**Kick-off: delivery robot for hotel corridors**

A hotel group wants to relieve its night staff of room service. We'll build a wheeled robot that takes food and parcels from reception to the guest's door, rides the lifts and docks itself to charge. The group will take 1,500 a year. It's a middle-priced product: the group compares offers, but its guests see and touch the robot.

**Load.** It carries 10 kg, and a parcel 250 wide, 220 deep and 290 mm high. The compartment's floor is 400 to 600 mm up. The compartment opens by itself for the guest and otherwise stays shut against a 150 N pull. It may press on a caught hand with 50 N at most, and the hand must come free without power.

**Building.** It turns on the spot inside a 600 mm circle, stands no taller than 1,100 mm and weighs 55 kg at most, empty. It runs at 1 m/s on the level, and takes 8 degree ramps and 10 mm sills. Floors are dry carpet, tile or stone.

**People.**
- A stop button within reach cuts the drive, even with one fault in its circuit.
- It stops within 0.5 m from any speed it runs at, ramps included, and holds on a ramp without power. Staff can still push a dead robot away.
- It sees people, stairs and low objects. A touch on its front stops it before anything rigid presses on a shin.
- A 40 N push at its top edge doesn't topple it.
- 0.4 litre of spilt soup, also on a ramp, stays away from the electronics.

**Energy.** It runs 8 hours on a charge at an average of 62 W, from 25.9 V nominal. The dock exists: two sprung contacts on the robot's centre line, 72.5 and 97 mm above the floor, give 29.4 V at 6 A. The robot's own contacts must be dead away from it. A porter changes the battery without removing body panels.

Processes and suppliers are open.

**Design reasoning**

**1. What the corridor asks**

I allow 47 kg for the robot, so it weighs 57 kg, or 559 N, laden. An 8 degree ramp then pulls with 78 N. A 40 N push at 980 mm gives 39 N m. I lay out the suspension for 10 degrees and 12 mm, since ramps and sills wear.

**2. Turning inside 600 mm**

The body is round, and both driven wheels stand on an axle through its centre. The furthest point is the bumper, 264 mm ahead, so it sweeps a 528 mm circle. An axle 150 mm further back would leave more room in front, but the bumper would sweep 828 mm.

**3. Keeping the tyres down on a sill**

Four 50 mm castors steady the body. With a rigid axle, a sill under the castors would lift the tyres. So each wheel rides on two upright guides, with 13 mm of rise and 16 of drop.

- **Weight on the tyres.** Each of the four springs gives 3.69 N/mm × 19 mm = 70 N. With about 95 N of unsprung weight, the tyres carry 375 N. That leaves 86 N on the castors empty and 184 N laden.
- **Sill.** A castor needs √(25² − 15²)/15 = 1.33 times its load to climb 10 mm. The heavier pair carries an estimated 120 N, so it needs 160 N. The tyres grip with 0.7 × 375 = 262 N. Castors of 75 mm would climb more easily, but raise the whole chassis by about 25 mm.
- **Guides.** The tyre stands 52 mm outboard of them, and the bushes are 48.5 mm apart: 140 × 52/48.5 = 150 N at each level. Plain bushes with a friction of 0.15 would hold 2 × 150 × 0.15 = 45 N a wheel. For both wheels that's as much as the empty castors carry, so the castors could hang in the air. Ball bushes avoid this, and at rest each bears 75 N of its 410.
- **Lean.** The castors are only 180 mm apart sideways, so a 4 mm anti-roll bar joins the wheels. At no more than 4.6 N/mm, a 10 mm sill under one wheel takes at most 46 N of the other's 187.

**4. Drive and stopping**

The ramp asks 78 × 0.07/2 = 2.7 N m of each wheel. Hub motors give 5 rated and 9 at peak, and 1.2 m/s. Geared motors would reach inboard, where the wheel carriers stand.

Spring-applied brakes hold 2 × 6/0.07 = 171 N and slide at 143 N. From 1.2 m/s that takes 1.2² × 57/(2 × 143) = 0.29 m, plus the delay of the relays. Down an 8 degree ramp it would be too long, so over 3 degrees the controller keeps to 0.5 m/s. A held button releases the brakes from the battery, through its own fuse. A flat battery would leave them locked, so a reserve of 25.9 × 0.8 = 20.7 Wh hangs under the deck. It feeds the 14 W of both brakes for 1.5 hours.

**5. Doors that park beside the bay**

A 282 mm opening on a 173 mm radius spans 109 degrees. Beside the bay there's room only from 55 to about 122 degrees, where a leaf would meet the liner. One leaf can't park there; two of 57.5 degrees can.

- **Drive.** A leaf weighs about 0.23 kg, so friction asks well under 0.5 N m for both. A 1 N m worm motor through 20 and 60 teeth gives up to 3 N m, and opens in 2.8 s. An idler turns the second leaf the other way.
- **Hands.** A slip hub yields at 1.5 N m, which is 1.5 × 3/0.173 = 26 N at a leaf. Leaves that have stopped on a hand are pushed open against it, also without power.
- **Lock.** A bistable solenoid bolt catches each arm, so that a pull spares the gears. A bolt that must be fed to stay thrown would leave a dead robot's bay unlocked. The bolts are thrown only on shut leaves, so a caught hand still comes free. 150 N at the leaf is 150 × 173/109 = 238 N at the bolt, which holds 500.

**6. Frame, skin and soup**

Plates on aluminium columns, with steel standoffs under the top one, carry the load, so the shells can come off for service. The base plate is 6 mm steel, the deck 3 mm and the bay's floor 2 mm. The two upper plates are 2 mm aluminium, which keeps the centre of mass low.

The waisted skin can't leave a mould along its axis, so it parts into front and rear halves of ABS, joined by tongue and groove. Walls are 3 mm, and 4 in the front of the body, where narrow jambs flank the doorway.

Goods stand on the baffles of a removable tray. On 8 degrees the cells stay filled to a mean of 9 − 30 × tan 8°/2 = 6.9 mm over about 0.072 m², or 0.5 litre. The rest meets a sill and drains by hose to below the base plate.

**7. Seeing, touching and charging**

A laser scanner looks out 182 mm up. Two depth cameras look from side pods, a third looks down ahead for stairs, and two sonars back them up. The front bumper slides 12 mm and trips in the first. From a 0.2 m/s creep the brakes need 0.2² × 57/(2 × 143) = 8 mm, which leaves 3 mm, or 15 ms, for relays and brakes to act.

Two stop buttons in series, at the rear and on the top cover, open two channels with a motor relay each. The driver starts through 22 ohms, which a third relay then bridges. If a motor relay did that, the driver would still get what passes 22 ohms when the other one welds. Diodes and a relay keep the charging contacts dead, and bleeders drain what the diodes leak. The battery has cells of 3.5 Ah and holds 25.9 × 28 = 725 Wh. With cells of 2.5 Ah it would hold 518 Wh, and 8 hours would take 96% of that.

**Making, at 1,500 a year**

- Shells, covers, leaves, liner, tray, tracks and door gears: injection moulded, with draft. The gears' bearing seats are bored.
- Plates, arms, stand and battery tray: laser-cut, and bent where needed. No forming tools.
- Columns: one aluminium profile, sawn and tapped.
- Wheel carriers: milled aluminium, for true bush seats.
- Guides: hardened shaft with turned ends. Door pinions: hobbed brass.
- Bands and rubber strips: die-cut.
- Bought: hub motors, driver, castors, ball bushes, door motor, slip hub, bolts, batteries, computer, sensors, screen, buttons and lock.

**Cables**

The loom climbs behind the bay, and is laid from the rear into slots in the upper plates. Wheel leads have slack loops. Each shell's leads part at a plug, coupler or socket.

**Assembly and service**

1. Castors, bumper and its switches, power board and battery tray go on the base plate.
2. Guides, wheel modules and anti-roll bar follow, then springs and bridge. The guides float by 0.3 mm until the carriers have lined them up.
3. Driver, scanner, columns and deck close the base.
4. Bay frame, liner, roof, doors and head plate go on top.
5. The loom is laid, and the rear base shell goes on. The battery goes in over the sill of its hatchway, which a locked hatch then closes, and comes out the same way.
6. The rear body shell and its panel follow, then the front shells, the rim and the top cover, whose stop button is plugged in first.

**Check against the brief**

- 10 kg and the parcel: met; 98 N amid the bay's floor, taken as a strip 216 wide between columns 312 apart, give 98 × 312/4/(216 × 2²/6) = 53 MPa, in steel that breaks at 270 or more. The opening is 282 wide and 325 high, and the tray's top is 487 mm up and 270 deep at the parcel's width.
- 150 N pull on the doors: met by the bolts, also without power, with leaves and tracks to be tested.
- Caught hand: met by the setting, 26 N, also without power.
- Circle and height: met, with 528 mm and 980 mm. Mass: to be weighed; 47 kg is an allowance.
- 1 m/s on the level: met, 1.2. Ramps: met on torque; grip at their foot, where the wheels droop, to be tested. Sills: to be tested.
- Stop within 0.5 m: 0.29 m on the level, and 1.2² × 57/(2 × (143 − 29)) = 0.36 m down 3 degrees, up to which it keeps its full speed; each plus delay, to be tested. Holding on a ramp: met, 171 N against 78. Pushing a dead robot: met, if someone stoops to hold the release button, 328 mm up, and with a flat battery for 1.5 hours on the reserve.
- Stop with one fault: met if a motor relay welds, since the other alone breaks the whole line; to be tested with other faults. Stop button within reach: met, with one at 980 mm on the top cover. For the one at the rear, 386 mm up, someone standing upright must stoop.
- Seeing people, stairs and low objects: to be tested.
- Touch on the front: to be tested at creep, with only 3 mm to spare. Small spring-applied brakes often take more than 15 ms to grip, so creep must drop to about 0.15 m/s, which leaves 43 ms. It's missed at higher speeds, and for anything that touches only above the bumper, 69 mm up. There it relies on the sensors. The front needs a safety-rated scanner that enforces creep near people, and soft switching edges up to shin height, which leave scanner, sonars and the camera for stairs their view; their depth has to be worked out, within the 36 mm that the circle leaves.
- 40 N push: to be tested. In the worst direction the empty robot resists with about 461 N × 0.135 m = 62 N m, less what its lean takes away.
- Soup: to be tested, 0.5 litre if it spreads over all cells.
- 8 hours: met on capacity; 725/62 = 11.7 h to a flat pack, and the controller switches off earlier. 8 h take 496 Wh, 68% of a new pack, which leaves 229 Wh for that and for ageing.
- Dock: met on the contacts' places; docking by itself, and dead contacts away from the dock, to be tested. Battery change: met; only the hatch comes off, with its key, and its camera is unplugged just inside.
- Lifts: not shown. How the robot calls them has to be settled with the group and its lift maker, and the gap at their doors tried with the 50 mm castors.
- Price: not costed.

**What I accept**

- Light castors buy grip. The empty robot needs gentle acceleration, leans on ramps and nods by an estimated 5 degrees in an emergency stop, with more as overshoot. Each wheel carrier needs a damper against that; its size, and whether the robot can tip, have to be worked out.
- A push square from the side trips no bumper switch.
- A dead robot's locked bay opens only on a charger or a fresh battery.

The model that follows has no dampers, no safety-rated scanner and no switching edges yet. They hold up its release.

design.py (build123d, millimetres) builds the pieces and their assembly, and ends with product, the parts list, where each made piece names the folder of its shop programs. Its other words: bodies: what moves as one, the first standing still; joins: how the copies of a body hold; joints: a tree, each at 0 in the pose drawn; stops: copies that meet at the end of a range; loops: pins that close a linkage; couples: gears, screws, belts and cables; followers: pushed along until they touch; rolls: how it runs on the floor; springs: their two ends; cables: drawn only; order: each copy with the way it comes from, and how far; show: about six seconds of the product at work; along: threaded on before the wire is fixed; carries: the load of its use; yearly: how many are made in a year; spec: the ratings, loads, sizes and flows of such a product; drives: what moves each axis; tools: tool points with their payload. Part 1 of 5:

FILE: design.py
"""Hotel delivery robot: a round base on two sprung hub motors, a waisted body, and a bay behind two sliding leaves.
The rear, with the charging contacts, is at -y; the robot travels toward +y."""
import math
from functools import cache

from build123d import *

# ---- skin
WALL, DRAFT, SEAM, GAP = 3, 1, 0.2, 0.5  # moulded wall, draft, half a seam, play round a cover
FRONT_WALL, PIN_DRAFT = 4, -0.6  # the front of the body is thicker, for its two narrow jambs; cored holes narrow inward
CORNER_R, ROOT_R = WALL / 2, WALL / 4  # inside corners between walls, and at the root of a rib
SHUT_DRAFT = 3.5  # of an edge along which the mould shuts on itself
SPRUE_Z, SPRUE_HOLE = 650, 8  # the sprue of the rear shell is drilled out
DRUM_R, SKIRT_Z, CREASE_Z = 249, 35, 252
SEAM_R, SEAM_Z = 233.5, 354
WAIST_R, WAIST_LOW, WAIST_HIGH, WAIST_SINK = 187, 633, 661, 4.5
TOP_R, TOP_Z, TOP_TILT = 213, 953, 4  # the shells' upper edge rises toward the front
TONGUE_IN, TONGUE_T, TONGUE_L, LAP_PLAY, LAP_H = 1.4, 1.2, 4, 0.15, 8  # tongue and groove down the sides, and a lip behind the level seam
BASE_TONGUES, BODY_TONGUES = [(74, 248), (256, 344)], [(360, 627), (667, 946)]  # from and to, in height
STRIP_Z, STRIP_H, STRIP_T, STRIP_SINK, STRIP_ARC = 56, 17, 3, 2, 176
BAND_T, BAND_H, BAND_ARC = 2, 26, 33.5
PANEL_W, PANEL_Z, PANEL_R, PANEL_Y, PANEL_SEAT, PANEL_EDGE = 297, 433, 28, -220, -206, 4
PANEL_BROW_Z, PANEL_BROW = 920, 22  # the frame leans back by this angle under the rim
FIELD_W, FIELD_LOW, FIELD_HIGH, FIELD_SINK, FIELD_SLOPE = 257, 456, 911, 6, 8
PANEL_STUDS, PANEL_BOSSES = ([(x, z) for x in (-100, 100)] for z in (445, 920))  # it hangs in two keyholes, and is screwed at the top
PANEL_STUD_Y, PANEL_BOSS_D, KEYHOLE_D, KEYHOLE_DROP = PANEL_SEAT + WALL + 0.2, 7, 12, 10
HATCH_W, HATCH_LOW, HATCH_HIGH, HATCH_R = 305, 112, 299, 20
HATCHWAY_W, HATCHWAY_LOW, HATCHWAY_HIGH = 226, 116, 266
HATCH_MAGNETS, HATCH_MAGNET_Y, HATCH_PIN_Y = [(x, 156) for x in (-133, 133)], -195, -189  # low down, where the key pulls
WINDOW_W, WINDOW_H, WINDOW_R, WINDOW_Z, WINDOW_T = 138, 32, 7, 165, 2
NIB_R, NIB_DEEP = 5, 2  # a nib in the top edge of its seat keys the window
FLOOR_WINDOW_Z, WINDOW_LEDGE, FLOOR_WINDOW_LEDGE = 224, 5, 3  # a second window in front, for the floor camera
LOCK_Z, LOCK_Y, LOCK_DOOR = 128, -248.7, 3.5
DOCK_EYE_Y, DOCK_EYE_PITCH = -224, 156
CONTACT_W, CONTACT_H, CONTACT_T, CONTACT_ZS = 32, 7, 1, (72.5, 97)
CONTACT_Y, CONTACT_SEAT, CONTACT_SCREW, CONTACT_SPAN = -250, -235, 26, 84
CONTACT_EYE, CONTACT_EYE_D = 38, 2.2  # the lead is soldered in here, so that the screws carry no current
FLAP_LOW, FLAP_HIGH, FLAP_FOOT, FLAP_HEAD, FLAP_T = 310, 345, 123, 96, 2
NICHE_W, NICHE_H, NICHE_Y, NICHE_PITCH, NICHE_MAGNET = 94, 23, -224, 22, 39
NICHE_Z = (FLAP_LOW + FLAP_HIGH) / 2
SCOOP_R, SCOOP_LOW = 20, 299.5  # as deep as the niche, so that a fingertip gets behind the switch cover
STOP_COVER_FOOT, STOP_COVER_HEAD, STOP_COVER_HIGH, STOP_COVER_T = 92, 54, 421, 2.5
STOP_TAB_W, STOP_TAB_LOW, STOP_TAB_HIGH, STOP_TAB_Y, STOP_TAB_R, STOP_RING = 17, 411, 432, -232, 4, 36
STOP_Z, STOP_Y, STOP_CROWN_Y, STOP_SKIN = 386, -206, -235.5, 2  # the latched head still stands out of the shell
STOP_WELL_FOOT, STOP_WELL_HEAD, STOP_WELL_LOW, STOP_WELL_HIGH, STOP_SPIGOT = 81, 48, 359, 417, 6  # 18 of finger room each side of the head
JACK_Z, JACK_ANGLE, JACK_HOLE = 322, 105, 8.2
POD_Z, POD_ANGLE, POD_OUT, POD_W = 838, 78, 35, 76
POD_LOW, POD_HIGH, POD_SHOULDER, POD_NOTCH, POD_NOTCH_OUT, POD_NOTCH_R = -66, 68, 41, 9, 27, 5
CAMERA_L, CAMERA_W, CAMERA_BACK, CAMERA_FRONT, CAMERA_UP, PLUG_UP, PLUG_L = 68, 21, -14, 30, -30, -16, 30
POD_BOSSES, CAMERA_PITCH, POD_CABLE, POD_CABLE_D = (18, 32), 45, -21, 22  # the camera's plug passes through the shell
RIM_H, RIM_LEDGE, RIM_LIP, RIM_Y, RIM_BACK = 7, 14, 6, 1.3, -213
CROWN_Z, CROWN_W, CROWN_BACK, CROWN_FRONT, CROWN_R = 980, 232, -5, 160, 14
SCREEN_W, SCREEN_H, SCREEN_Y, SCREEN_LEDGE, SCREEN_TUB = 204, 138, 78, 9, 21  # 8 inch
CROWN_POSTS, CROWN_WELL_Z, SCREW_CAP_H = [(x, y) for x in (-126, 126) for y in (20, 100)], 969, 5  # capped screw wells beside the screen
TOP_STOP_Y, TOP_STOP_Z, TOP_STOP_D = -182, 953, 36  # a level seat on the rear slope of the top cover; the button's head ends level with the screen
DOORWAY_W, DOORWAY_LOW, DOORWAY_HIGH, DOORWAY_R, REVEAL_R = 282, 487, 815, 12, 178
SCAN_Z, SCAN_SLOT_Y, SCAN_SLOT_H, SCAN_Y = 182, 189, 26, 190
SONARS, SONAR_Y, SONAR_D = [(x, 120) for x in (-80, 80)], 230, 16
SPEAKER_Z, SPEAKER_Y, SPEAKER_PITCH = 922, 196, 33
WELL_D, MAGNET_D, MAGNET_H = 11, 6, 3

# ---- holes
M3_HOLE, M4_HOLE, M5_HOLE, M6_HOLE = 3.4, 4.5, 5.5, 6.6  # clearance, ISO 273
SMALL_HOLE, SMALL_PILOT, LARGE_HOLE, LARGE_PILOT = 3.2, 2.3, 3.9, 2.9  # for tapping screws 2.9 and 3.5
STUD_WASHER, GUIDE_WASHER, SPRING_WASHER = (11, 3.7, 0.8), (17, 6.4, 3), (24, 13, 2.5)  # ISO 7093, DIN 7349 and ISO 7089: outside, bore, thickness
SHELL_HOLE = 5  # M4, with play for the shrinkage of a large moulding
CLINCH_HOLE, STANDOFF_HOLE, BOARD_HOLE, BUTTON_HOLE, STOP_HOLE = 5.4, 4.2, 3.2, 12.2, 16.2

# ---- chassis
BASE_Z, BASE_T, BASE_R, BASE_FLAT = 70, 6, 242, 239  # the ends of the bumper slide along its two flats
BASE_TOP = BASE_Z + BASE_T
WHEEL_D, WHEEL_W, TRACK = 140, 45, 384
AXLE_Z, AXLE_D, AXLE_FLATS, AXLE_BORE, AXLE_END, AXLE_SLOT = WHEEL_D / 2, 16, 12, 7.5, 120, 16.1
HUB_CASE, HUB_CASE_W, HUB_STATOR, HUB_STATOR_W, AXLE_SHOULDER = 120, 42, 106, 26, 30
BRAKE_D, BRAKE_L, BRAKE_COVER = 76, 17, 37  # the brake lies under a dome of the outer cover, which reaches this far from the wheel's middle
CASTOR_X, CASTOR_Y = 90, 173  # as far out as they can swivel inside the skirt
GUIDE_X, GUIDE_Y, GUIDE_D, GUIDE_FLOAT = 140, 40, 12, 0.3  # hardened shaft, h6; the guides float in their seats, so that the carrier lines them up before they are screwed tight
GUIDE_SEAT, GUIDE_SPIGOT, TOMMY_D, TOMMY_DOWN = 9, 5, 3, 26  # reamed seats in base plate and bridge; a cross hole to hold the guide by
DROOP, BUMP = 16, 13  # the wheels drop 15 at the foot of a 10 degree ramp, and rise 12 on a step
CARRIER_W, CARRIER_L, CARRIER_H, NOSE_L, NOSE_DROP, CAP_PITCH = 36, 110, 80, 44, 29.5, 30
BUSH_OD, BUSH_L, BUSH_PLAY, BUSH_EDGE = 21, 30, 0.02, 0.4  # linear ball bushes LM12UU, bonded in H7 seats: the tyre stands outboard of the guides, and would bind plain ones
BUSH_GROOVE_SPAN, BUSH_GROOVE_W, BUSH_GROOVE_D, BUSH_SEAL_D, BUSH_SEAL_SINK = 23, 1.3, 20, 17.4, 0.6
SPRING_SEAT_D, SPRING_SEAT_SINK = 24.2, 1.5  # centres the washer that keeps the spring off the bush's seal
DROOP_PAD_D, DROOP_PAD_BORE, DROOP_PAD_T, BUFFER_D, BUFFER_H = 28, 11.6, 2, 20, 30
CARRIER_Z = BASE_TOP + DROOP_PAD_T + DROOP
BRIDGE_Z = CARRIER_Z + CARRIER_H + BUFFER_H + BUMP
SPRING_SEAT_Z = CARRIER_Z + CARRIER_H - SPRING_SEAT_SINK
SPRING_Z = SPRING_SEAT_Z + SPRING_WASHER[2]
# The springs put most of the weight on the tyres, so that they push the castors up a step; the empty robot still stands on all four castors
WHEEL_SPRING = dict(wire=2, outer=19, active_coils=9, free_length=61, fitted_length=BRIDGE_Z - SPRING_Z)
# The anti-roll bar lets both wheels rise and drop together, and twists when the body leans; it is so soft that one wheel rides a step while the other stays down
ROLL_D, ROLL_BEND_R, ROLL_ARM, ROLL_ARM_X, ROLL_TIP_X, ROLL_Y, ROLL_Z = 4, 10, 45, 110, 134, 43.5, 96
ROLLER_D, ROLLER_L, ROLLER_FLANGE, ROLLER_FLANGE_T, ROLLER_SLOT_W, ROLLER_SLOT_L, ROLLER_SLOT_DEEP = 8, 8, 12, 2, 8.1, 12, 14  # a bush on each tip rolls in a slot of its carrier
SADDLE_W, SADDLE_L, SADDLE_H, SADDLE_PITCH, SADDLE_BORE = 16, 32, ROLL_Z - BASE_TOP, 20, ROLL_D + 0.2
BUMPER_TOP, BUMPER_TRAVEL, BUMPER_X, BUMPER_SEAT, BUMPER_RIB = 69, 12, 155, 166, 16  # it trips in the first mm; the other 11 stop the robot from a creep of 0.2 m/s
BUMPER_PROUD, BUMPER_LEDGE_R, BUMPER_LEDGE_T = 14, 247, 2.4  # it stands ahead of the shell by more than its travel; a ledge closes the gap
FIN_X, FIN_T, FIN_TAIL, FIN_NOSE, FIN_LOW, FIN_HIGH = BASE_FLAT + 0.5, 3, 24, 20, 66.5, 86  # a fin on each end runs between base plate and shells
FIN_SHELF_X, FIN_SHELF_L = 236, 80
INSERT_D, INSERT_L, INSERT_PILOT, INSERT_BOSS = 8, 10, 7.2, 13
BLOCK_W, BLOCK_L, BLOCK_H, BLOCK_WING, BLOCK_POCKET, POCKET_D, BLOCK_BORE = 30, 32, 22, 13, 13, 9.5, 6.2
BLOCK_SHELF, NOOK_X, NOOK_L, NOOK_R, BLOCK_HOLES = 8.5, -5.6, 22, 4, [(10, 7), (-10, 27)]  # the switch hangs in a nook beside the screw
BLOCK_SLOT = 7.2  # wider than high: struck from one side, the hoop swings about the far screw and doesn't jam
STRIKER = dict(outer=24, bore=6.1, height=6)  # under the head of each shoulder screw: it stops on the block, and holds the switch pressed until the bumper moves
SWITCH_SET, SWITCH_SLOT, NUT_SLOT_W, NUT_SLOT_L, NUT_SLOT_H = 2, 2.5, 4.2, 10, 5  # each switch is set by 2 either way
SQUARE_NUT_W, SQUARE_NUT_T = 4, 1.2  # DIN 562 M2
BLOCK_Y = BUMPER_SEAT - BUMPER_TRAVEL - BLOCK_L
BUMPER_SPRING = dict(wire=0.8, outer=9, active_coils=10, free_length=34, fitted_length=BLOCK_POCKET + BUMPER_TRAVEL)  # 6 N each, 14 N pushed in
BATTERY_W, BATTERY_L, BATTERY_H, BATTERY_Y, BATTERY_SOCKET = 190, 136, 74, -128, (-70, -45)
HANDLE_L, HANDLE_W, HANDLE_H = 100, 20, 28
RESERVE, RESERVE_X, RESERVE_Y = (56, 100, 16), 140, -10  # hangs under the deck, and frees the brakes when the battery is flat
TRAY_H, TRAY_PLAY, TRAY_EARS, STRAP_W, STRAP_T, STRAP_Y = 24, 0.5, (92, 154), 25, 1.5, -96
DRIVER_W, DRIVER_L, DRIVER_H, DRIVER_PITCH = 150, 97, 31, (140, 60)
SCAN_BASE, SCAN_BASE_H, SCAN_HEAD, SCAN_HEAD_H, SCAN_PITCH = 70, 20, 62, 20, 56
STAND_TOP, STAND_W, STAND_L, STAND_FOOT, STAND_SCREW = SCAN_Z - SCAN_HEAD_H / 2 - SCAN_BASE_H, 90, 70, 16, (108, 40)

# ---- frame
SHEET, BEND_R = 2, 2
PROFILE, PORT_D, PILLAR_L, PILLAR_TAP, PORT_THREAD = 20, 4.2, 194, 59, 14
DOWEL_D, DOWEL_L, DOWEL_IN, DOWEL_Y, DOWEL_HOLE = 3, 8, 6, 7, 3.2  # a spring pin in its foot clocks each column
PILLAR_X, LOW_PILLAR_Y, HIGH_PILLAR_X, HIGH_PILLAR_Y = 133, 172, 156, 108
DECK_Z, DECK_T, DECK_R = BASE_TOP + PILLAR_L, 3, 234
DECK_TOP = DECK_Z + DECK_T
DECK_TAB_Y, DECK_TAB_W, DECK_TAB_L, DECK_TAB_DIP, DECK_TAB_SCREWS, RELIEF = 193, 64, 36, 30, 24, 4  # the floor camera sees from 0.13 m ahead of the bumper
FLOOR_Z, FLOOR_R = DECK_TOP + PILLAR_L, 205
FLOOR_TOP = FLOOR_Z + SHEET
POST_L, POST_TAP, SIDE_POST_X, REAR_POST_X = 363, 50, 158, 120
REAR_POST_Y = PANEL_SEAT + WALL + PROFILE / 2
ROOF_Z, ROOF_R = FLOOR_TOP + POST_L, 170
ROOF_TOP = ROOF_Z + SHEET
LOFT_H, HEAD_R, TAIL_W, TAIL_Y = 50, 194, 280, -202
HEAD_Z = ROOF_TOP + LOFT_H
HEAD_TOP = HEAD_Z + SHEET
HEAD_TAB_X, HEAD_TAB_Y, HEAD_TAB_Z, HEAD_TAB_W, HEAD_TAB_H = 90, 162, 902, 24, 28
LOFT_POSTS = [(0, 145), (-105, -150), (105, -150), (-140, -45), (140, -45)]
LOOM_X, LOOM_Y, LOOM_SLOT, GROMMET_HOLE, GROMMET_BORE, GROMMET_SLIT = 50, -187, 8, 20, 15, 0.3  # the loom is laid in from the rear, through slots, and slit grommets go round it
DECK_LOOM_Y, DECK_HOLE, DECK_BORE = -150, 35, 28  # a USB plug passes beside three leads
COMPUTER_W, COMPUTER_L, COMPUTER_H, COMPUTER_Y, COMPUTER_PITCH = 160, 110, 48, -45, (130, 80)
FAN_S, FAN_T, FAN_PITCH, FAN_BORE, FAN_Y = 60, 15, 50, 57, 152
BOARD_T, BOARD_LIFT, BOARD_EDGE = 1.6, 12, 5
POWER_BOARD, POWER_AT = (150, 90), (0, 100)
MOTION_BOARD, MOTION_AT = (124, 76), (0, 78)
DOOR_BOARD, DOOR_AT = (96, 50), (-75, -85)
POWER_PLUGS = {"battery": (-55, -36), "drive": (-51, 37), "contacts": (25, -38), "jack": (13, -38), "stop": (-16, 39), "top stop": (0, -38), "reserve": (50, -36), "buttons": (0, 39), "control": (35.5, 39), "computer": (66, 16),
               "left brake": (-14, -2), "right brake": (-2, -2)}
MOTION_PLUGS = {"power": (-56, -3), "left bumper": (-43, 32), "left sonar": (-26, 32), "fan": (0, 32), "right sonar": (26, 32), "right bumper": (42, 32), "driver": (56, -6),
                "door": (28, -32), "usb": (2, -32)}
DOOR_PLUGS = {"bus": (-16, -19), "motor": (32, 0), "shut": (-14, 19), "open": (8, 19), "left bolt": (-43, -6), "right bolt": (-43, 5)}
PORTS = range(-63, 64, 18)  # the computer's sockets along each long side
INLINE_W, INLINE_L, INLINE_H = 12, 26, 10  # a keyed plug and its socket, where a shell's lead parts from the loom

# ---- bay and doors
BAY_W, BAY_H, BAY_BACK, BAY_MOUTH_R, BAY_R = 282, 340, -169, 167, 8
BAY_SCREWS = [(x, y) for x in (-100, 100) for y in (-110, 50)]  # bedded in sealant
BAY_CAMERA_UP, BAY_CAMERA_PITCH = 130, 36
SPILL_W, SPILL_H, SPILL_T, SPILL_RUNNER, SPILL_PITCH, SPILL_RIB, SPILL_FOOT = 270, 12, 3, 3, 44, 1.8, 1.6
BAFFLE_PITCH, SPILL_GUTTER, SPILL_GAP = 32, 4, 16  # the baffles keep 0.45 l in the tray on 10 degrees; what slops over runs under it, through gaps in its foot
SILL_T, SILL_H, SILL_ARC = 2, 21, 126  # it dams the mouth of the liner
DRAIN_AT, DRAIN_BORE, DRAIN_FLANGE, HOSE_D, HOSE_BORE, HOSE_L = (85, 128), 8, 22, 13, 10, 410  # the liner drains through a hose to under the base plate
LEAF_R, LEAF_ARC, LEAF_MID, LEAF_STROKE = 173, 57.5, 29, 55
TRACK_IN, TRACK_OUT, TRACK_H, TRACK_ARC, TRACK_PLAY, TRACK_LUG_R, TRACK_LUGS = 170, 179, 10, 116, 0.8, 186, (-51, -17, 17, 51)
TRACK_TAB_W, TRACK_TAB_Y = 8, 185  # a tab takes the gate, so that the underside seats flat
MODULE, GEAR_TEETH, PINION_TEETH, BACKLASH = 1.5, 60, 20, 0.15
GEAR_FACE, GEAR_HUB_D, GEAR_HUB_L, GEAR_SCREW_R = 8, 27, 13, 25
PINION_FACE, PINION_BORE = 20, 10.03
SLIP_SEAT, SLIP_D, SLIP_BOSS_D, SLIP_BOSS_L, SLIP_FACE_T, SLIP_NUT_L = 10, 24, 16, 6, 2.5, 10  # the slip hub gives way at 26 N on a leaf, or 100 N on a tooth
PINION_SKEW = 1.5  # turns the pair of pinions so that all four wheels mesh with the leaves shut
PIVOT_D, PIVOT_COLLAR, SPACER_L, SPACER_BORE, BEARING_OD, BEARING_W, BEARING_GRIP = 12, 14.5, 8, 12.2, 21, 5, 0.08
IDLER_COLLAR, IDLER_SEAT, IDLER_FLOAT, IDLER_SPACER_BORE = 14, 8, 0.5, 10.2
IDLER_TOP = ROOF_TOP + IDLER_SEAT + PINION_FACE
LOW_GEAR_Z, HIGH_GEAR_Z = ROOF_TOP + SPACER_L, HEAD_Z - SPACER_L
ARM_HUB_R, ARM_W, ARM_L, ARM_TAB_H, LEAF_BOSS_PITCH = 34, 44, 162, 28, 26
BOLT_W, BOLT_L, BOLT_H, BOLT_Y, BOLT_D, BOLT_THROW, BOLT_PITCH, BOLT_LOOM = 18, 36, 14, 86, 8, 8, (12, 24), (-55, 70)  # a bolt locks each arm, so that a shove on a leaf spares the teeth
EAR_R, EAR_W, EAR_L, EAR_TIP, NOTCH_W, NOTCH_L = BOLT_Y + BOLT_L / 2 + 2, 17, 63, 13, 10, 7
TRACK_FLOOR, LEAF_PLAY = 2.5, 1  # a track below and one above: a leaf can neither lift out nor rack
LEAF_LOW, LEAF_HIGH = FLOOR_TOP + TRACK_FLOOR + LEAF_PLAY, HEAD_Z - TRACK_FLOOR - LEAF_PLAY
LEAF_BOSS_Z = (LOW_GEAR_Z + HIGH_GEAR_Z) / 2
SENSOR_R, SENSOR_EARLY, SENSOR_GAP, DOOR_STOP_R, DOOR_STOP_D = 90, 1, 1.2, 140, 10

LOW = (Align.CENTER, Align.CENTER, Align.MIN)
HIGH = (Align.CENTER, Align.CENTER, Align.MAX)
SIDES, HAND = (-1, 1), {-1: "left", 1: "right"}


def tan(degrees):
    return math.tan(math.radians(degrees))


def polar(r, degrees):
    """x and y at an angle from the front, toward +x."""
    return r * math.sin(math.radians(degrees)), r * math.cos(math.radians(degrees))


def grid(w, h, at=(0, 0)):
    return [(at[0] + i * w / 2, at[1] + j * h / 2) for i in SIDES for j in SIDES]


def board_holes(size, at=(0, 0)):
    return grid(size[0] - 2 * BOARD_EDGE, size[1] - 2 * BOARD_EDGE, at)


def dowels(columns):
    return [(x, y + DOWEL_Y) for x, y in columns]


def skin_r(z):
    """The radius of the skin at a height."""
    rows = [(0, DRUM_R), (CREASE_Z, DRUM_R), (SEAM_Z, SEAM_R), (WAIST_LOW, WAIST_R), (WAIST_HIGH, WAIST_R), (TOP_Z, TOP_R)]
    (z0, r0), (z1, r1) = next((pair for pair in zip(rows, rows[1:]) if z <= pair[1][0]), rows[-2:])
    return r0 + (r1 - r0) * (z - z0) / (z1 - z0)


def on_skin(z, degrees):
    """A place on the skin: z points out of it, y up along it."""
    lean = math.degrees(math.atan(skin_r(z + 1) - skin_r(z)))
    return Rot(0, 0, 180 - degrees) * Pos(0, -skin_r(z), z) * Rot(90 + lean, 0, 0)


def upright(y):
    """A sketch plane across the robot, with x and z as its coordinates; its normal is -y."""
    return Plane.XZ.offset(-y)


RIM_PLANE = Plane(Pos(0, 0, TOP_Z) * Rot(TOP_TILT, 0, 0))
LOW_PILLARS, HIGH_PILLARS = grid(2 * PILLAR_X, 2 * LOW_PILLAR_Y), grid(2 * HIGH_PILLAR_X, 2 * HIGH_PILLAR_Y)
POSTS = [(s * SIDE_POST_X, 0) for s in SIDES] + [(s * REAR_POST_X, REAR_POST_Y) for s in SIDES]
GUIDES = grid(2 * GUIDE_X, 2 * GUIDE_Y)
BASE_WELLS = [(s * PILLAR_X, z) for s in SIDES for z in (BASE_TOP + PILLAR_TAP, DECK_Z - PILLAR_TAP)]
BASE_WELL_Y, HATCH_PINS = LOW_PILLAR_Y + PROFILE / 2, BASE_WELLS[::2]
BODY_WELLS = [(s * HIGH_PILLAR_X, HIGH_PILLAR_Y + PROFILE / 2, FLOOR_Z - PILLAR_TAP) for s in SIDES] + [(s * HEAD_TAB_X, HEAD_TAB_Y, HEAD_TAB_Z) for s in SIDES]
BACK_SCREWS = [(s * REAR_POST_X, z) for s in SIDES for z in (FLOOR_TOP + POST_TAP, ROOF_Z - POST_TAP)]
PODS = {s: on_skin(POD_Z, s * POD_ANGLE) for s in SIDES}
JACK = on_skin(JACK_Z, JACK_ANGLE)
LINER = Pos(0, BAY_BACK - WALL, FLOOR_TOP) * Rot(DRAFT, 0, 0)  # tilted by its draft, so that its floor is level
CASTORS = grid(2 * CASTOR_X, 2 * CASTOR_Y)
TRAY_SCREWS = grid(*TRAY_EARS, (0, BATTERY_Y))
BLOCK_SCREWS = [(s * BUMPER_X + x, BLOCK_Y + y) for s in SIDES for x, y in BLOCK_HOLES]
SADDLES = [(s * (ROLL_ARM_X - ROLL_BEND_R - SADDLE_W / 2), ROLL_Y) for s in SIDES]  # next to the bends, which keep the bar in the middle
SADDLE_SCREWS = [(x, y + i * SADDLE_PITCH / 2) for x, y in SADDLES for i in SIDES]
BUMPER_LEADS = [(s * 135, 86) for s in SIDES]
LOOM = [(s * LOOM_X, LOOM_Y) for s in SIDES]
DECK_LOOM = [(s * LOOM_X, DECK_LOOM_Y) for s in SIDES] + [(s * 95, 80) for s in SIDES] + [(-70, 145)]
DECK_TAB = Pos(0, DECK_TAB_Y, 0) * Rot(-DECK_TAB_DIP, 0, 0)  # its underside, on the deck's
DECK_BEND_Y = DECK_TAB_Y - DECK_T * tan(DECK_TAB_DIP / 2)
TRACK_SCREWS = [polar(TRACK_LUG_R, s * (TRACK_ARC / 2 + 0.2) + a) for s in SIDES for a in TRACK_LUGS]
GEAR_SCREWS = [polar(GEAR_SCREW_R, a) for a in (0, 120, 240)]
GEAR_CENTRES = MODULE * (GEAR_TEETH + PINION_TEETH) / 2
PINION_SPLAY = math.degrees(math.asin(MODULE * PINION_TEETH / 2 / GEAR_CENTRES))
PINION_ANGLE, IDLER_ANGLE = (180 - PINION_SKEW - s * PINION_SPLAY for s in (1, -1))
PINION_AT, IDLER_AT = polar(GEAR_CENTRES, PINION_ANGLE), polar(GEAR_CENTRES, IDLER_ANGLE)
SENSOR_LEAD = math.degrees(math.asin(ARM_W / 2 / SENSOR_R)) - SENSOR_EARLY  # the edge of the upper arm passes under a switch just before each stop
END_SWITCHES = [polar(SENSOR_R, a) for a in (LEAF_MID - SENSOR_LEAD, LEAF_MID + LEAF_STROKE + SENSOR_LEAD)]
STOP_LEAD = math.degrees(math.asin((ARM_W + DOOR_STOP_D) / 2 / DOOR_STOP_R))
DOOR_STOPS = {s: [polar(DOOR_STOP_R, s * a) for a in (LEAF_MID - STOP_LEAD, LEAF_MID + LEAF_STROKE + STOP_LEAD)] for s in SIDES}  # on the roof for the left arm, under the head plate for the right
BOLT_SCREWS = grid(*BOLT_PITCH, (0, BOLT_Y))

# ---- bought units, to their data sheets
CASTOR_D = 50  # wheel diameter
CASTOR_W = 20  # tread width
CASTOR_H = 70  # total height, floor to plate top
CASTOR_PL = 60  # plate length
CASTOR_PW = 60  # plate width
CASTOR_PT = 2  # plate thickness
CASTOR_HX = 48  # bolt holes apart, along the plate's length
CASTOR_HY = 48  # bolt holes apart, along its width
CASTOR_HOLE = 6.2  # bolt hole
CASTOR_OFF = 23  # axle behind the swivel axis
CASTOR_HUB = 25  # hub length, between the fork's legs
CASTOR_AXLE = 6  # axle bolt
CASTOR_T = 2  # fork sheet thickness
CASTOR_RACE = 40  # diameter of the swivel bearing
CASTOR_RH = 8  # height of the swivel bearing
WORM_BOX_L = 46  # gearbox length
WORM_BOX_W = 32  # gearbox width
WORM_BOX_H = 25  # gearbox height
WORM_END = 14.5  # from the shaft to the gearbox's far end
WORM_MOTOR = 24.4  # motor diameter
WORM_MOTOR_L = 31  # motor length
WORM_SHAFT = 6  # output shaft's diameter
WORM_OUT = 14  # shaft beyond the mounting face
WORM_FLAT = 5.5  # shaft across its flat
WORM_FLAT_L = 11  # length of the flat
WORM_BOSS = 10  # diameter of the bush round the shaft
WORM_BOSS_H = 0.8  # height of that bush
WORM_HX = 33  # fixing holes, along the gearbox
WORM_HY = 18  # fixing holes, across
WORM_SCREW = 3  # fixing thread, metric coarse
WORM_DEEP = 5  # depth of the thread
SWITCH_L = 19.8  # case length
SWITCH_H = 10.2  # case height
SWITCH_T = 6.4  # case thickness
SWITCH_BELOW = 2.9  # mounting holes above the case's foot
SWITCH_PITCH = 9.5  # between the mounting holes
SWITCH_HOLE = 2.35  # mounting hole
SWITCH_PX = -2.5  # plunger from the middle, along x
SWITCH_PD = 2  # plunger diameter
SWITCH_TX = [-8, 0.8, 8]  # terminals along x
SWITCH_TERM_W = 3.2  # terminal width
SWITCH_TERM_L = 6.4  # terminal length
SWITCH_TERM_T = 0.5  # terminal thickness
SWITCH_EYE = 1.6  # hole in the terminal
SWITCH_HX = -8.6  # lever's hinge along x
SWITCH_HY = 7.6  # lever's hinge above the mounting holes
SWITCH_REACH = 16  # lever's length from its hinge
SWITCH_LIFT = 12.5  # lever's slope at rest
SWITCH_WIDE = 3.6  # lever width
SWITCH_SWING = 10.5  # degrees that the lever can be pressed
SWITCH_OPERATE = 9.14  # height of the lever's tip at which it switches, above the holes
SWITCH_STOP = 8.31  # lowest that it may be pressed
LOCK_D = 16  # barrel's thread
LOCK_FLAT = 13.5  # barrel across its two flats
LOCK_L = 16  # barrel length under the head
LOCK_HEAD = 19  # head diameter
LOCK_HEADH = 2  # head height
LOCK_PLUG = 11  # plug diameter
LOCK_AF = 19  # nut across flats
LOCK_NUT = 2.5  # nut thickness
LOCK_CAM = 22  # cam length from the plug's axis
LOCK_CAMW = 13  # cam width
LOCK_CAMT = 2  # cam thickness
LOCK_SCREW = 7  # cam screw's head, across flats
LOCK_KEYW = 6.5  # key blade width
LOCK_KEYL = 16  # key blade length in the plug
PIN_D = 6  # shoulder diameter, h8
PIN_L = 50  # shoulder length, +0.25 / 0
PIN_M = 5  # thread, major diameter
PIN_PITCH = 0.8  # thread pitch
PIN_B = 9.5  # thread length below the shoulder, neck included
PIN_NECK = 3.86  # neck diameter between thread and shoulder
PIN_NECKW = 2.4  # neck length, without thread
PIN_RELIEF = 2  # grinding relief under the head, where the shoulder doesn't guide
PIN_HEAD = 10  # head diameter
PIN_K = 4.5  # head height
PIN_HEX = 3  # hexagon socket, across flats
PIN_SOCKET = 2.4  # socket depth
FAN_HOLE = 4.3  # screw hole
FAN_FL = 7.5  # thickness of each of the two flanges
FAN_HUB = 29  # rotor hub's diameter
FAN_BLADES = 7  # blades
FAN_ARMS = 3  # struts that hold the motor
FAN_ARM = 2.4  # depth of the struts
FAN_WIRE = 1.2  # lead's outer diameter
BUTTON_BARREL = 12  # barrel thread, major diameter
BUTTON_HEAD = 14  # head diameter
BUTTON_HEAD_H = 1.5  # head height
BUTTON_BUTTON = 9  # button diameter
BUTTON_RAISE = 0.3  # how far the button stands above the head
BUTTON_TRAVEL = 1.5  # button travel
BUTTON_THREAD_L = 12  # threaded length behind the panel's front
BUTTON_DEPTH = 18  # depth behind the panel's front, without the tabs
BUTTON_TABS = [[-2.5, 0], [2.5, 0]]  # tabs' places, x and y
BUTTON_TAB_L = 5  # tab length
BUTTON_NUT = 14  # nut across flats
BUTTON_PANEL = 2  # panel thickness for which the nut is drawn
STOP_D = 16  # threaded body in the hole
STOP_COLLAR = 20  # collar diameter
STOP_COLLAR_H = 5  # collar height
STOP_HEAD = 30  # mushroom head diameter
STOP_HEAD_H = 14  # head height
STOP_RISE = 27  # head's top above the panel
STOP_TRAVEL = 4  # travel to the latch
STOP_PANEL = 2  # panel thickness that it is drawn for
STOP_MAX_PANEL = 3.5  # thickest panel
STOP_NUT = 20  # fixing ring diameter
STOP_NUT_H = 4  # fixing ring height
STOP_DEEP = 28  # depth behind the panel's front, without solder tabs
STOP_BLOCK_W = 8.8  # width of one contact block
STOP_BLOCK_L = 17.8  # length of the contact blocks
STOP_BLOCKS = 2  # contact blocks side by side
STOP_TERM_W = 2.8  # solder tab's width
STOP_TERM_T = 0.5  # solder tab's thickness
STOP_TERM_L = 6  # solder tab's length
HEADS = {"ISO7380": {3: (5.7, 1.65, 2), 4: (7.6, 2.2, 2.5), 5: (9.5, 2.75, 3), 6: (10.5, 3.3, 4)}, "ISO4762": {2: (3.8, 2, 1.5), 4: (7, 4, 3)},
         "TAPPING": {2.9: (5.5, 2.4, 0), 3.5: (6.6, 2.9, 0)}}  # head diameter, height and key


# ---------------------------------------------------------------- bodies that the shells are cut from
def turned(outline, plane=Plane.XZ):
    """A body of revolution about z, from (radius, height) corners, which a third size rounds; its seam lies at +x."""
    with BuildPart() as body:
        with BuildSketch(plane) as section:
            Polygon(*[corner[:2] for corner in outline], align=None)
            for x, z, r in (corner for corner in outline if any(corner[2:])):
                fillet(section.vertices().sort_by_distance((x, z))[0], r)
        revolve(axis=Axis.Z)
    return body.part


def rounded(w, low, high, r, grow=0, x=0):
    """A rounded rectangle between two heights, grown all round."""
    with BuildSketch() as shape:
        with Locations((x, (low + high) / 2)):
            RectangleRounded(w + 2 * grow, high - low + 2 * grow, max(r + grow, 0.5))
    return shape.sketch


def trapezoid(foot, head, low, high, r_foot, r_head, grow=0):
    with BuildSketch() as shape:
        Polygon((-foot / 2, low), (foot / 2, low), (head / 2, high), (-head / 2, high), align=None)
        fillet(shape.vertices().group_by(Axis.Y)[-1], r_head)
        fillet(shape.vertices().group_by(Axis.Y)[0], r_foot)
        if grow:
            offset(amount=grow)
    return shape.sketch


def prism(shape, y0, y1, taper=DRAFT):
    """An upright outline drawn from y0, where it has its size, to y1, toward which it narrows."""
    with BuildPart() as body:
        for face in shape.faces():
            face = upright(y0) * face
            extrude(face if face.normal_at().Y * (y1 - y0) > 0 else -face, amount=abs(y1 - y0), taper=taper)
    return body.part


def dished(shape, y0, y1, r):
    """A prism whose far end has its edges rounded."""
    with BuildPart() as body:
        add(prism(shape, y0, y1))
        fillet(body.faces().sort_by(Axis.Y)[0 if y1 < y0 else -1].edges(), r)
    return body.part


def round_inside(edges, inset, r=CORNER_R):
    """Rounds edges of the form that hollows a shell; those of its skin stay crisp."""
    if inset >= WALL:
        fillet(edges, r)


def peg(x, z, y0, y1, d, taper=DRAFT):
    """A drafted round along y: d across at y0, wider toward y1."""
    length = abs(y1 - y0)
    place = Plane((x, y0, z), x_dir=(0, 0, 1), z_dir=(0, y1 - y0, 0))
    return Solid.make_cone(d / 2, d / 2 + length * tan(taper), length, place) if taper else Solid.make_cylinder(d / 2, length, place)


def block(x0, x1, y0, y1, z0, z1):
    return Solid.make_box(x1 - x0, y1 - y0, z1 - z0, Plane((x0, y0, z0)))


@cache
def drum(inset=0, groove=True, lap=0):
    """The base: a drum with a groove for the strip and a conical shoulder, inset from the skin. At the seam it steps in by `lap`, to a lip inside the body."""
    r, low, high = DRUM_R - inset, STRIP_Z - STRIP_H / 2 - inset, STRIP_Z + STRIP_H / 2 + inset
    foot = [(r - 2, -20), (r - 2, SKIRT_Z - 1), (r, SKIRT_Z + 5), (r, low - 0.6), (r - STRIP_SINK, low - 0.1), (r - STRIP_SINK, high + 0.1), (r, high + 0.6)] if groove else [(r, -20)]
    step, top = SEAM_Z - SEAM - inset, SEAM_Z + 60
    neck = [(skin_r(step) - inset, step - 0.3), (skin_r(step) - lap - inset, step), (skin_r(top) - lap - inset, top)] if lap else [(SEAM_R - inset, SEAM_Z), (SEAM_R - inset, top)]
    return turned([(0, -20), *foot, (r, CREASE_Z), *neck, (0, top)])


@cache
def hourglass(inset=0):
    """The body: two cones and the groove of the waist, inset from the skin."""
    low, high, floor, top = WAIST_LOW - inset, WAIST_HIGH + inset, WAIST_R - WAIST_SINK - inset, TOP_Z + 80
    return turned([(0, SEAM_Z - 60), (SEAM_R - inset, SEAM_Z - 60), (SEAM_R - inset, SEAM_Z), (skin_r(low) - inset, low), (floor, low + 0.8), (floor, high - 0.8),
                   (skin_r(high) - inset, high), (skin_r(top) - inset, top), (0, top)])


def hatch_outline(grow=0):
    return rounded(HATCH_W, HATCH_LOW, HATCH_HIGH, HATCH_R, grow)


def flap_outline(grow=0):
    return trapezoid(FLAP_FOOT, FLAP_HEAD, FLAP_LOW, FLAP_HIGH, 4, 4, grow)


def scoop_outline(grow=0):
    with BuildSketch() as shape:
        with Locations((0, SCOOP_LOW + SCOOP_R)):
            Circle(SCOOP_R + grow)
        Rectangle(NICHE_W, NICHE_Z, align=(Align.CENTER, Align.MIN), mode=Mode.INTERSECT)
    return shape.sketch


def stop_well(grow=0):
    return trapezoid(STOP_WELL_FOOT, STOP_WELL_HEAD, STOP_WELL_LOW, STOP_WELL_HIGH, 4, 10, grow)


def seam_strips(spans, outer, inner, longer=0):
    """Strips down both side seams, between two depths under the skin."""
    with BuildSketch() as strips:
        for s in SIDES:
            for low, high in spans:
                corners = [(outer, low - longer), (outer, high + longer), (inner, high + longer), (inner, low - longer)]
                Polygon(*[(s * (skin_r(z) - depth), z) for depth, z in corners[::s]], align=None)
    return strips.sketch


def tongues(spans):
    return prism(seam_strips(spans, TONGUE_IN, TONGUE_IN + TONGUE_T), -1, TONGUE_L)


def grooves(spans):
    return prism(seam_strips(spans, TONGUE_IN - LAP_PLAY, TONGUE_IN + TONGUE_T + LAP_PLAY, 1), -1, TONGUE_L + GAP)


def panel_outline(grow=0):
    return rounded(PANEL_W, PANEL_Z, TOP_Z + 60, PANEL_R, grow)


@cache
def rear_base_form(inset=0):
    """The drum with the rebates for hatch and switch cover, the switch niche with its finger scoop, and the wells."""
    with BuildPart() as form:
        add(drum(inset, lap=WALL + 2 * LAP_PLAY))
        add(prism(hatch_outline(GAP + 1 + inset), -255, -170).cut(drum(inset + WALL + SEAM, False)), mode=Mode.SUBTRACT)
        add(prism(flap_outline(GAP + 0.3 + inset), -255, -215).cut(drum(inset + FLAP_T + SEAM, False)), mode=Mode.SUBTRACT)
        add(prism(rounded(NICHE_W, NICHE_Z - NICHE_H / 2, NICHE_Z + NICHE_H / 2, 4, inset), -250, NICHE_Y + inset), mode=Mode.SUBTRACT)
        add(prism(scoop_outline(inset), -250, NICHE_Y + inset), mode=Mode.SUBTRACT)
        if not inset:
            fillet(form.faces().filter_by(upright(NICHE_Y)).edges(), CORNER_R)
        add([peg(x, z, inset - BASE_WELL_Y - WALL, -230, WELL_D + 1.6 * inset) for x, z in BASE_WELLS], mode=Mode.SUBTRACT)
        round_inside(form.edges(Select.NEW), inset)
        add([peg(x, z, HATCH_MAGNET_Y + 0.7 * inset, -245, WELL_D + 1.4 * inset) for x, z in HATCH_MAGNETS], mode=Mode.SUBTRACT)
        round_inside(form.edges(Select.NEW), inset)
    return form.part

@cache
def front_base_form(inset=0):
    """The drum with the screw wells, the seats of the sonars and the window"""
    with BuildPart() as form:
        add(drum(inset, False, FRONT_WALL + 2 * LAP_PLAY))
        add(prism(window_outline(GAP + 0.7 * inset, FLOOR_WINDOW_Z), 252, 225).cut(drum(inset + WINDOW_T, False), *([] if inset else [nib(z=FLOOR_WINDOW_Z)])), mode=Mode.SUBTRACT)
        add(dished(rounded(2 * DRUM_R, SCAN_Z - SCAN_SLOT_H / 2, SCAN_Z + SCAN_SLOT_H / 2, 4, 0.8 * inset), DRUM_R + 1, SCAN_SLOT_Y - inset, CORNER_R + 0.8 * inset), mode=Mode.SUBTRACT)
        round_inside(form.edges(Select.NEW), inset)
        wells = [peg(x, z, BASE_WELL_Y + WALL - inset, 230, WELL_D + 1.6 * inset) for x, z in BASE_WELLS]
        add(wells + [peg(x, z, SONAR_Y - inset, 250, SONAR_D + 5 + 1.6 * inset) for x, z in SONARS], mode=Mode.SUBTRACT)
        round_inside(form.edges(Select.NEW), inset)
    return form.part


@cache
def rear_body_form(inset=0):
    """The body with the flat-backed hump that carries the tall panel, and the well of the stop button."""
    with BuildPart() as form:
        add(hourglass(inset))
        hump = panel_outline((-90 - PANEL_Y) * tan(DRAFT) - inset)
        add(dished(hump, -90, PANEL_SEAT + inset, CORNER_R) if inset >= WALL else prism(hump, -90, PANEL_SEAT - 2))
        if not inset:
            fillet([e for e in form.edges(Select.NEW) if e.length > WAIST_HIGH - WAIST_LOW and e.center().Z < TOP_Z], CORNER_R)
        add(prism(panel_outline(GAP + 0.8 + inset), -240, PANEL_SEAT + inset), mode=Mode.SUBTRACT)
        add(dished(stop_well(inset), -240, STOP_Y + inset, CORNER_R + inset), mode=Mode.SUBTRACT)
        round_inside(form.edges(Select.NEW), inset)
    return form.part


@cache
def front_body_form(inset=0):
    """The body with the reveal of the doorway and the screw wells"""
    with BuildPart() as form:
        add(hourglass(inset))
        add(prism(rounded(DOORWAY_W, DOORWAY_LOW, DOORWAY_HIGH, DOORWAY_R, 2 + 0.55 * inset), 230, 80), mode=Mode.SUBTRACT)
        round_inside(form.edges(Select.NEW), inset, ROOT_R)  # the reveal is a rib behind the skin
        add([peg(x, z, y + FRONT_WALL - inset, 215, WELL_D + 1.6 * inset) for x, y, z in BODY_WELLS], mode=Mode.SUBTRACT)
        round_inside(form.edges(Select.NEW), inset, ROOT_R)
    return form.part


@cache
def panel_form(inset=0):
    """The tall panel as a solid: a frame with bevelled edges round a sunk field."""
    face, edge = PANEL_Y + inset, PANEL_EDGE - 0.6 * inset
    with BuildPart() as form:
        with BuildSketch(upright(PANEL_SEAT + 10)):
            add(panel_outline(24 * tan(DRAFT) - inset))
        with BuildSketch(upright(face + edge)):
            add(panel_outline(-inset))
        with BuildSketch(upright(face)):
            add(panel_outline(-inset - edge))
        loft(ruled=True)
        split(bisect_by=Plane((0, PANEL_Y, PANEL_BROW_Z), z_dir=(0, -1, tan(PANEL_BROW))).offset(-inset), keep=Keep.BOTTOM)
        split(bisect_by=RIM_PLANE.offset(-inset), keep=Keep.BOTTOM)
        round_inside([e for e in form.edges() if e.center().Y < PANEL_SEAT and (e.center().Z > FIELD_HIGH or e.bounding_box().size.Y < 0.1)], inset)
        with BuildSketch(upright(face - FIELD_SINK / 4)):
            add(rounded(FIELD_W, FIELD_LOW, FIELD_HIGH, FIELD_SLOPE + 2, FIELD_SLOPE / 4 + inset / 3))
        with BuildSketch(upright(face + FIELD_SINK)):
            add(rounded(FIELD_W, FIELD_LOW, FIELD_HIGH, FIELD_SLOPE + 2, inset / 3 - FIELD_SLOPE))
        loft(ruled=True, mode=Mode.SUBTRACT)
        fillet(form.edges(Select.NEW) if inset else form.faces().filter_by(Plane.XZ).sort_by(Axis.Y)[1].edges(), CORNER_R)
    return form.part


@cache
def pod_form(inset=0):
    """A pod as a solid, z out of the skin: its roof slopes down from the body to a face that lies parallel to it."""
    fall = (POD_HIGH - POD_SHOULDER) / POD_OUT
    with BuildPart() as form:
        for z, w, low, high, r in ((-10, POD_W, POD_LOW - 1, POD_HIGH + 10 * fall, 12), (POD_OUT - 3 - 0.5 * inset, POD_W - 10, POD_LOW, POD_SHOULDER + (3 + 0.5 * inset) * fall, 10),
                                   (POD_OUT - inset, POD_W - 16 + inset, POD_LOW + 3 - 0.5 * inset, POD_SHOULDER - 1 + inset, 7 + 0.5 * inset)):
            with BuildSketch(Plane.XY.offset(z)):
                add(rounded(w - 2 * inset, low + inset, high - 1.25 * inset, r - inset))
        loft(ruled=True)
    return form.part


def rim_body(inset, z0, z1):
    """The outline of the rim, a circle with the hump behind, drawn from z0 and narrowing toward z1."""
    with BuildPart() as body:
        with BuildSketch(Plane((0, RIM_Y, z0), x_dir=(1, 0, 0), z_dir=(0, 0, z1 - z0))):
            Circle(TOP_R + GAP - inset)
        extrude(amount=abs(z1 - z0), taper=DRAFT)
        with BuildSketch(Plane((0, RIM_BACK / 2, z0), x_dir=(1, 0, 0), z_dir=(0, 0, z1 - z0))):
            RectangleRounded(PANEL_W + 3 - 2 * inset, -RIM_BACK - 2 * inset, max(5 - inset, 1))
        extrude(amount=abs(z1 - z0), taper=DRAFT)
    return body.part


def crown_foot(inset, z):
    """The edge of the top cover in the plane of the rim, in as many lengths as its flat top has."""
    r, x, back = TOP_R + GAP - inset, PANEL_W / 2 + 1.5 - inset, RIM_BACK + inset
    hump = 180 - math.degrees(math.asin(x / r))
    spot = lambda a: Vector(*polar(r, a), z) + Vector(0, RIM_Y)
    turns = [hump, 52, 30, -30, -52, -hump]
    corners = [spot(-hump), Vector(1 - x, back + 1, z), Vector(x - 1, back + 1, z), spot(hump)]
    arcs = [Edge.make_three_point_arc(spot(a), spot((a + b) / 2), spot(b)) for a, b in zip(turns, turns[1:])]
    return RIM_PLANE * Wire([*(Edge.make_line(a, b) for a, b in zip(corners, corners[1:])), *arcs])


def crown_flat(z):
    x, r, k = CROWN_W / 2, CROWN_R, CROWN_R * (1 - math.sqrt(0.5))
    bend = lambda sx, y, sy: [(sx * x, y - sy * r, z), (sx * (x - k), y - sy * k, z), (sx * (x - r), y, z)]
    bends = [bend(-1, CROWN_BACK, -1), bend(1, CROWN_BACK, -1)[::-1], bend(1, CROWN_FRONT, 1), bend(-1, CROWN_FRONT, 1)[::-1]]
    return Wire([e for a, b in zip(bends, bends[1:] + bends[:1]) for e in (Edge.make_three_point_arc(*a), Edge.make_line(a[-1], b[0]))])


@cache
def crown_form(inset=0):
    """The top cover as a solid: hips from the rim up to a flat that holds the tub of the screen."""
    edge = WALL + 0.4
    feet = [crown_foot(edge + 2 * inset - 0.4, -10), crown_foot(edge + 2 * inset, 2 * WALL - inset + 0.1)]
    with BuildPart() as form:
        add(Solid.make_loft([*feet, crown_flat(CROWN_Z - inset)], ruled=True))
        with BuildSketch(Plane((0, SCREEN_Y, CROWN_Z + 1), x_dir=(1, 0, 0), z_dir=(0, 0, -1))):  # seat of the glass
            RectangleRounded(SCREEN_W + 2 * inset, SCREEN_H + 2 * inset, 6 + inset)
        extrude(amount=WALL + 1 + inset, taper=DRAFT, mode=Mode.SUBTRACT)
        round_inside(form.edges(Select.NEW), inset)
        with BuildSketch(Plane((0, SCREEN_Y, CROWN_Z), x_dir=(1, 0, 0), z_dir=(0, 0, -1))):  # tub
            RectangleRounded(SCREEN_W - 2 * (SCREEN_LEDGE - inset), SCREEN_H - 2 * (SCREEN_LEDGE - inset), 4 + inset)
        extrude(amount=SCREEN_TUB + inset, taper=DRAFT, mode=Mode.SUBTRACT)
        round_inside(form.edges(Select.NEW), inset)
        fillet(form.faces().filter_by(Plane.XY).sort_by(Axis.Z)[0].edges(), CORNER_R + inset)
        with Locations(*[(x, y, CROWN_WELL_Z - inset) for x, y in CROWN_POSTS]):  # screw wells
            Cone(WELL_D / 2 + 0.7 * inset, WELL_D / 2 + 0.7 * inset + 20 * tan(DRAFT), 20, align=LOW, mode=Mode.SUBTRACT)
        round_inside(form.edges(Select.NEW), inset)
        r, top = TOP_STOP_D / 2 - inset, TOP_STOP_Z - inset  # seat of the stop button
        add(Pos(0, TOP_STOP_Y, 0) * turned([(0, top - 10), (r + 10 * tan(DRAFT), top - 10), (r, top, CORNER_R if inset else 0), (0, top)]))
    return form.part


@cache
def hatch_form(inset=0):
    with BuildPart() as form:
        add(drum(inset, False))
        add(prism(window_outline(GAP + inset), -252, -225).cut(drum(inset + WINDOW_T, False), *([] if inset else [nib()])), mode=Mode.SUBTRACT)
    return form.part


def window_outline(grow=0, z=WINDOW_Z):
    return rounded(WINDOW_W, z - WINDOW_H / 2, z + WINDOW_H / 2, WINDOW_R, grow)


def nib(grow=0, z=WINDOW_Z):
    return peg(0, z + WINDOW_H / 2 + NIB_R - NIB_DEEP, -260, 260, 2 * (NIB_R + grow), 0)


def bores(places, d, depth=8):
    """Holes that go in against the z of each place."""
    return [place * Solid.make_cylinder(d / 2, depth + 1, Plane((0, 0, -depth))) for place in places]


def pod_holes():
    """(place, diameter) of the holes that are drilled in the front shell under each pod."""
    return [(PODS[s] * Pos(x, y), d) for s in SIDES for x, y, d in
            [*((0, u, LARGE_HOLE) for u in POD_BOSSES), *((0, CAMERA_UP + i * CAMERA_PITCH / 2, M3_HOLE) for i in SIDES), (s * POD_CABLE, PLUG_UP, POD_CABLE_D)]]


# ---------------------------------------------------------------- shells and covers
def make_rear_base_shell(drilled=True):
    with BuildPart() as shell:
        add(rear_base_form())
        add(rear_base_form(WALL), mode=Mode.SUBTRACT)
        add(block(-260, 260, -260, -SEAM, SKIRT_Z, SEAM_Z + LAP_H), mode=Mode.INTERSECT)
        add(prism(stop_well(WALL + GAP), -240, -210), mode=Mode.SUBTRACT)  # the lip passes under the well of the stop button
        add(tongues(BASE_TONGUES))
        bosses = [peg(s * CONTACT_SCREW, z, CONTACT_SEAT, -250, 6.2) for s in SIDES for z in CONTACT_ZS]
        strike = [prism(rounded(2.4, LOCK_Z - 23, LOCK_Z - 15, 0.8, x=s * 4), -250, LOCK_Y + LOCK_L - 0.4) for s in SIDES]  # the lock's cam turns in behind these
        add([b & rear_base_form(1.5) for b in bosses + strike])
        add([peg(x, z, HATCH_MAGNET_Y + MAGNET_H + 2, HATCH_MAGNET_Y + 1, MAGNET_D + 4) for x, z in HATCH_MAGNETS])
        add([peg(s * NICHE_MAGNET, NICHE_Z, NICHE_Y + MAGNET_H + 2, NICHE_Y + 1, MAGNET_D + 4) for s in SIDES])
        add(prism(rounded(HATCHWAY_W, HATCHWAY_LOW, HATCHWAY_HIGH, 12), -250, -200), mode=Mode.SUBTRACT)
        add([prism(rounded(CONTACT_W, z - CONTACT_H / 2, z + CONTACT_H / 2, 0.1, 0.4), -250, -243) for z in CONTACT_ZS], mode=Mode.SUBTRACT)
        add([peg(s * CONTACT_SCREW, z, CONTACT_SEAT + 1, CONTACT_SEAT - 10, SMALL_PILOT, 0) for s in SIDES for z in CONTACT_ZS], mode=Mode.SUBTRACT)
        add([peg(x, z, -BASE_WELL_Y + 1, -BASE_WELL_Y - 4, SHELL_HOLE, 0) for x, z in BASE_WELLS], mode=Mode.SUBTRACT)
        add([peg(x, z, HATCH_MAGNET_Y + MAGNET_H, HATCH_MAGNET_Y - 1, MAGNET_D + 0.1, 0) for x, z in HATCH_MAGNETS], mode=Mode.SUBTRACT)
        add([peg(s * NICHE_MAGNET, NICHE_Z, NICHE_Y + MAGNET_H, NICHE_Y - 1, MAGNET_D + 0.1, 0) for s in SIDES], mode=Mode.SUBTRACT)
        add([peg(i * NICHE_PITCH, NICHE_Z, NICHE_Y + 4, NICHE_Y - 1, BUTTON_HOLE, 0) for i in (-1, 0, 1)], mode=Mode.SUBTRACT)
        if drilled:
            add(bores([JACK], JACK_HOLE), mode=Mode.SUBTRACT)
    return shell.part


def scanner_way():
    """The scanner stands up through the floor of its slot, and leaves no room for a finger."""
    return prism(rounded(SCAN_BASE + 4, STAND_TOP, SCAN_Z + SCAN_HEAD_H / 2 - 0.5, 2, 2), SCAN_SLOT_Y - 2 * WALL, SCAN_Y + SCAN_BASE / 2 + 2, SHUT_DRAFT)


def make_front_base_shell():
    with BuildPart() as shell:
        add(front_base_form())
        add(front_base_form(WALL), mode=Mode.SUBTRACT)
        add(block(-260, 260, SEAM, 260, BUMPER_TOP + 1, SEAM_Z + LAP_H), mode=Mode.INTERSECT)
        add(prism(seam_strips(BASE_TONGUES, 2, FRONT_WALL, 2.2), SEAM, 40, -DRAFT) & drum(1.5, False))  # the wall thickens round the grooves
        add(grooves(BASE_TONGUES), mode=Mode.SUBTRACT)
        add(prism(window_outline(-FLOOR_WINDOW_LEDGE, FLOOR_WINDOW_Z), 252, 225), mode=Mode.SUBTRACT)
        add(scanner_way(), mode=Mode.SUBTRACT)
        add([peg(x, z, BASE_WELL_Y - 1, BASE_WELL_Y + 4, SHELL_HOLE, 0) for x, z in BASE_WELLS], mode=Mode.SUBTRACT)
        add([peg(x, z, SONAR_Y - 4, SONAR_Y + 1, SONAR_D + 0.3, 0) for x, z in SONARS], mode=Mode.SUBTRACT)
    return shell.part


def make_rear_body_shell(drilled=True):
    with BuildPart() as shell:
        add(rear_body_form())
        add(rear_body_form(WALL), mode=Mode.SUBTRACT)
        add(block(-260, 260, -260, -SEAM, SEAM_Z + SEAM, CROWN_Z), mode=Mode.INTERSECT)
        split(bisect_by=RIM_PLANE, keep=Keep.BOTTOM)
        add(tongues(BODY_TONGUES))
        with BuildSketch(upright(PANEL_SEAT + WALL + 1)):  # screw holes and the panel's keyholes
            add(holes((SHELL_HOLE, BACK_SCREWS), (LARGE_HOLE, PANEL_BOSSES), (KEYHOLE_D, [(x, z + KEYHOLE_DROP) for x, z in PANEL_STUDS])))
            with Locations(*[(x, z + KEYHOLE_DROP / 2) for x, z in PANEL_STUDS]):
                SlotCenterToCenter(KEYHOLE_DROP, PANEL_BOSS_D + GAP, rotation=90)
        extrude(amount=WALL + 2, mode=Mode.SUBTRACT)
        add(peg(0, STOP_Z, STOP_Y - 1, STOP_Y + WALL + 1, STOP_HOLE, 0), mode=Mode.SUBTRACT)
        if drilled:
            add(peg(0, SPRUE_Z, PANEL_SEAT - 1, PANEL_SEAT + WALL + 1, SPRUE_HOLE, 0), mode=Mode.SUBTRACT)
    return shell.part


def leaf_room():
    """The leaves pass behind the reveal."""
    return Solid.make_cylinder(REVEAL_R, DOORWAY_HIGH - DOORWAY_LOW + 40, Plane((0, 0, DOORWAY_LOW - 20)))


def make_front_body_shell(drilled=True):
    with BuildPart() as shell:
        add(front_body_form())
        add(front_body_form(FRONT_WALL), mode=Mode.SUBTRACT)
        add(block(-260, 260, SEAM, 260, SEAM_Z + SEAM, CROWN_Z), mode=Mode.INTERSECT)
        split(bisect_by=RIM_PLANE, keep=Keep.BOTTOM)
        add(leaf_room(), mode=Mode.SUBTRACT)
        add(grooves(BODY_TONGUES), mode=Mode.SUBTRACT)
        speaker = grid(SPEAKER_PITCH, SPEAKER_PITCH, (0, SPEAKER_Z))
        add([peg(x, z, SPEAKER_Y, 215, 6.2) & hourglass(1.5) for x, z in speaker])
        add([peg(x, z, SPEAKER_Y - 1, SPEAKER_Y + 9.5, SMALL_PILOT, 0) for x, z in speaker], mode=Mode.SUBTRACT)
        add([prism(rounded(26, z - 1.5, z + 1.5, 1.2), 215, 200) for z in range(SPEAKER_Z - 9, SPEAKER_Z + 10, 6)], mode=Mode.SUBTRACT)  # sound
        add([prism(rounded(120, z - 2.5, z + 2.5, 2), 235, 200) for z in range(390, 441, 10)], mode=Mode.SUBTRACT)  # air
        add([peg(x, z, y - 1, y + FRONT_WALL + 1, SHELL_HOLE, 0) for x, y, z in BODY_WELLS], mode=Mode.SUBTRACT)
        if drilled:
            add([bores([place], d)[0] for place, d in pod_holes()], mode=Mode.SUBTRACT)
    return shell.part


def make_tall_panel():
    with BuildPart() as panel:
        add(panel_form())
        add(panel_form(WALL), mode=Mode.SUBTRACT)
        split(bisect_by=upright(PANEL_SEAT))
        for places, y in ((PANEL_BOSSES, PANEL_SEAT), (PANEL_STUDS, PANEL_STUD_Y)):
            add([peg(x, z, y, PANEL_Y + 2, PANEL_BOSS_D) for x, z in places])
            add([peg(x, z, y + 1, PANEL_Y + WALL, LARGE_PILOT, PIN_DRAFT) for x, z in places], mode=Mode.SUBTRACT)
    return panel.part
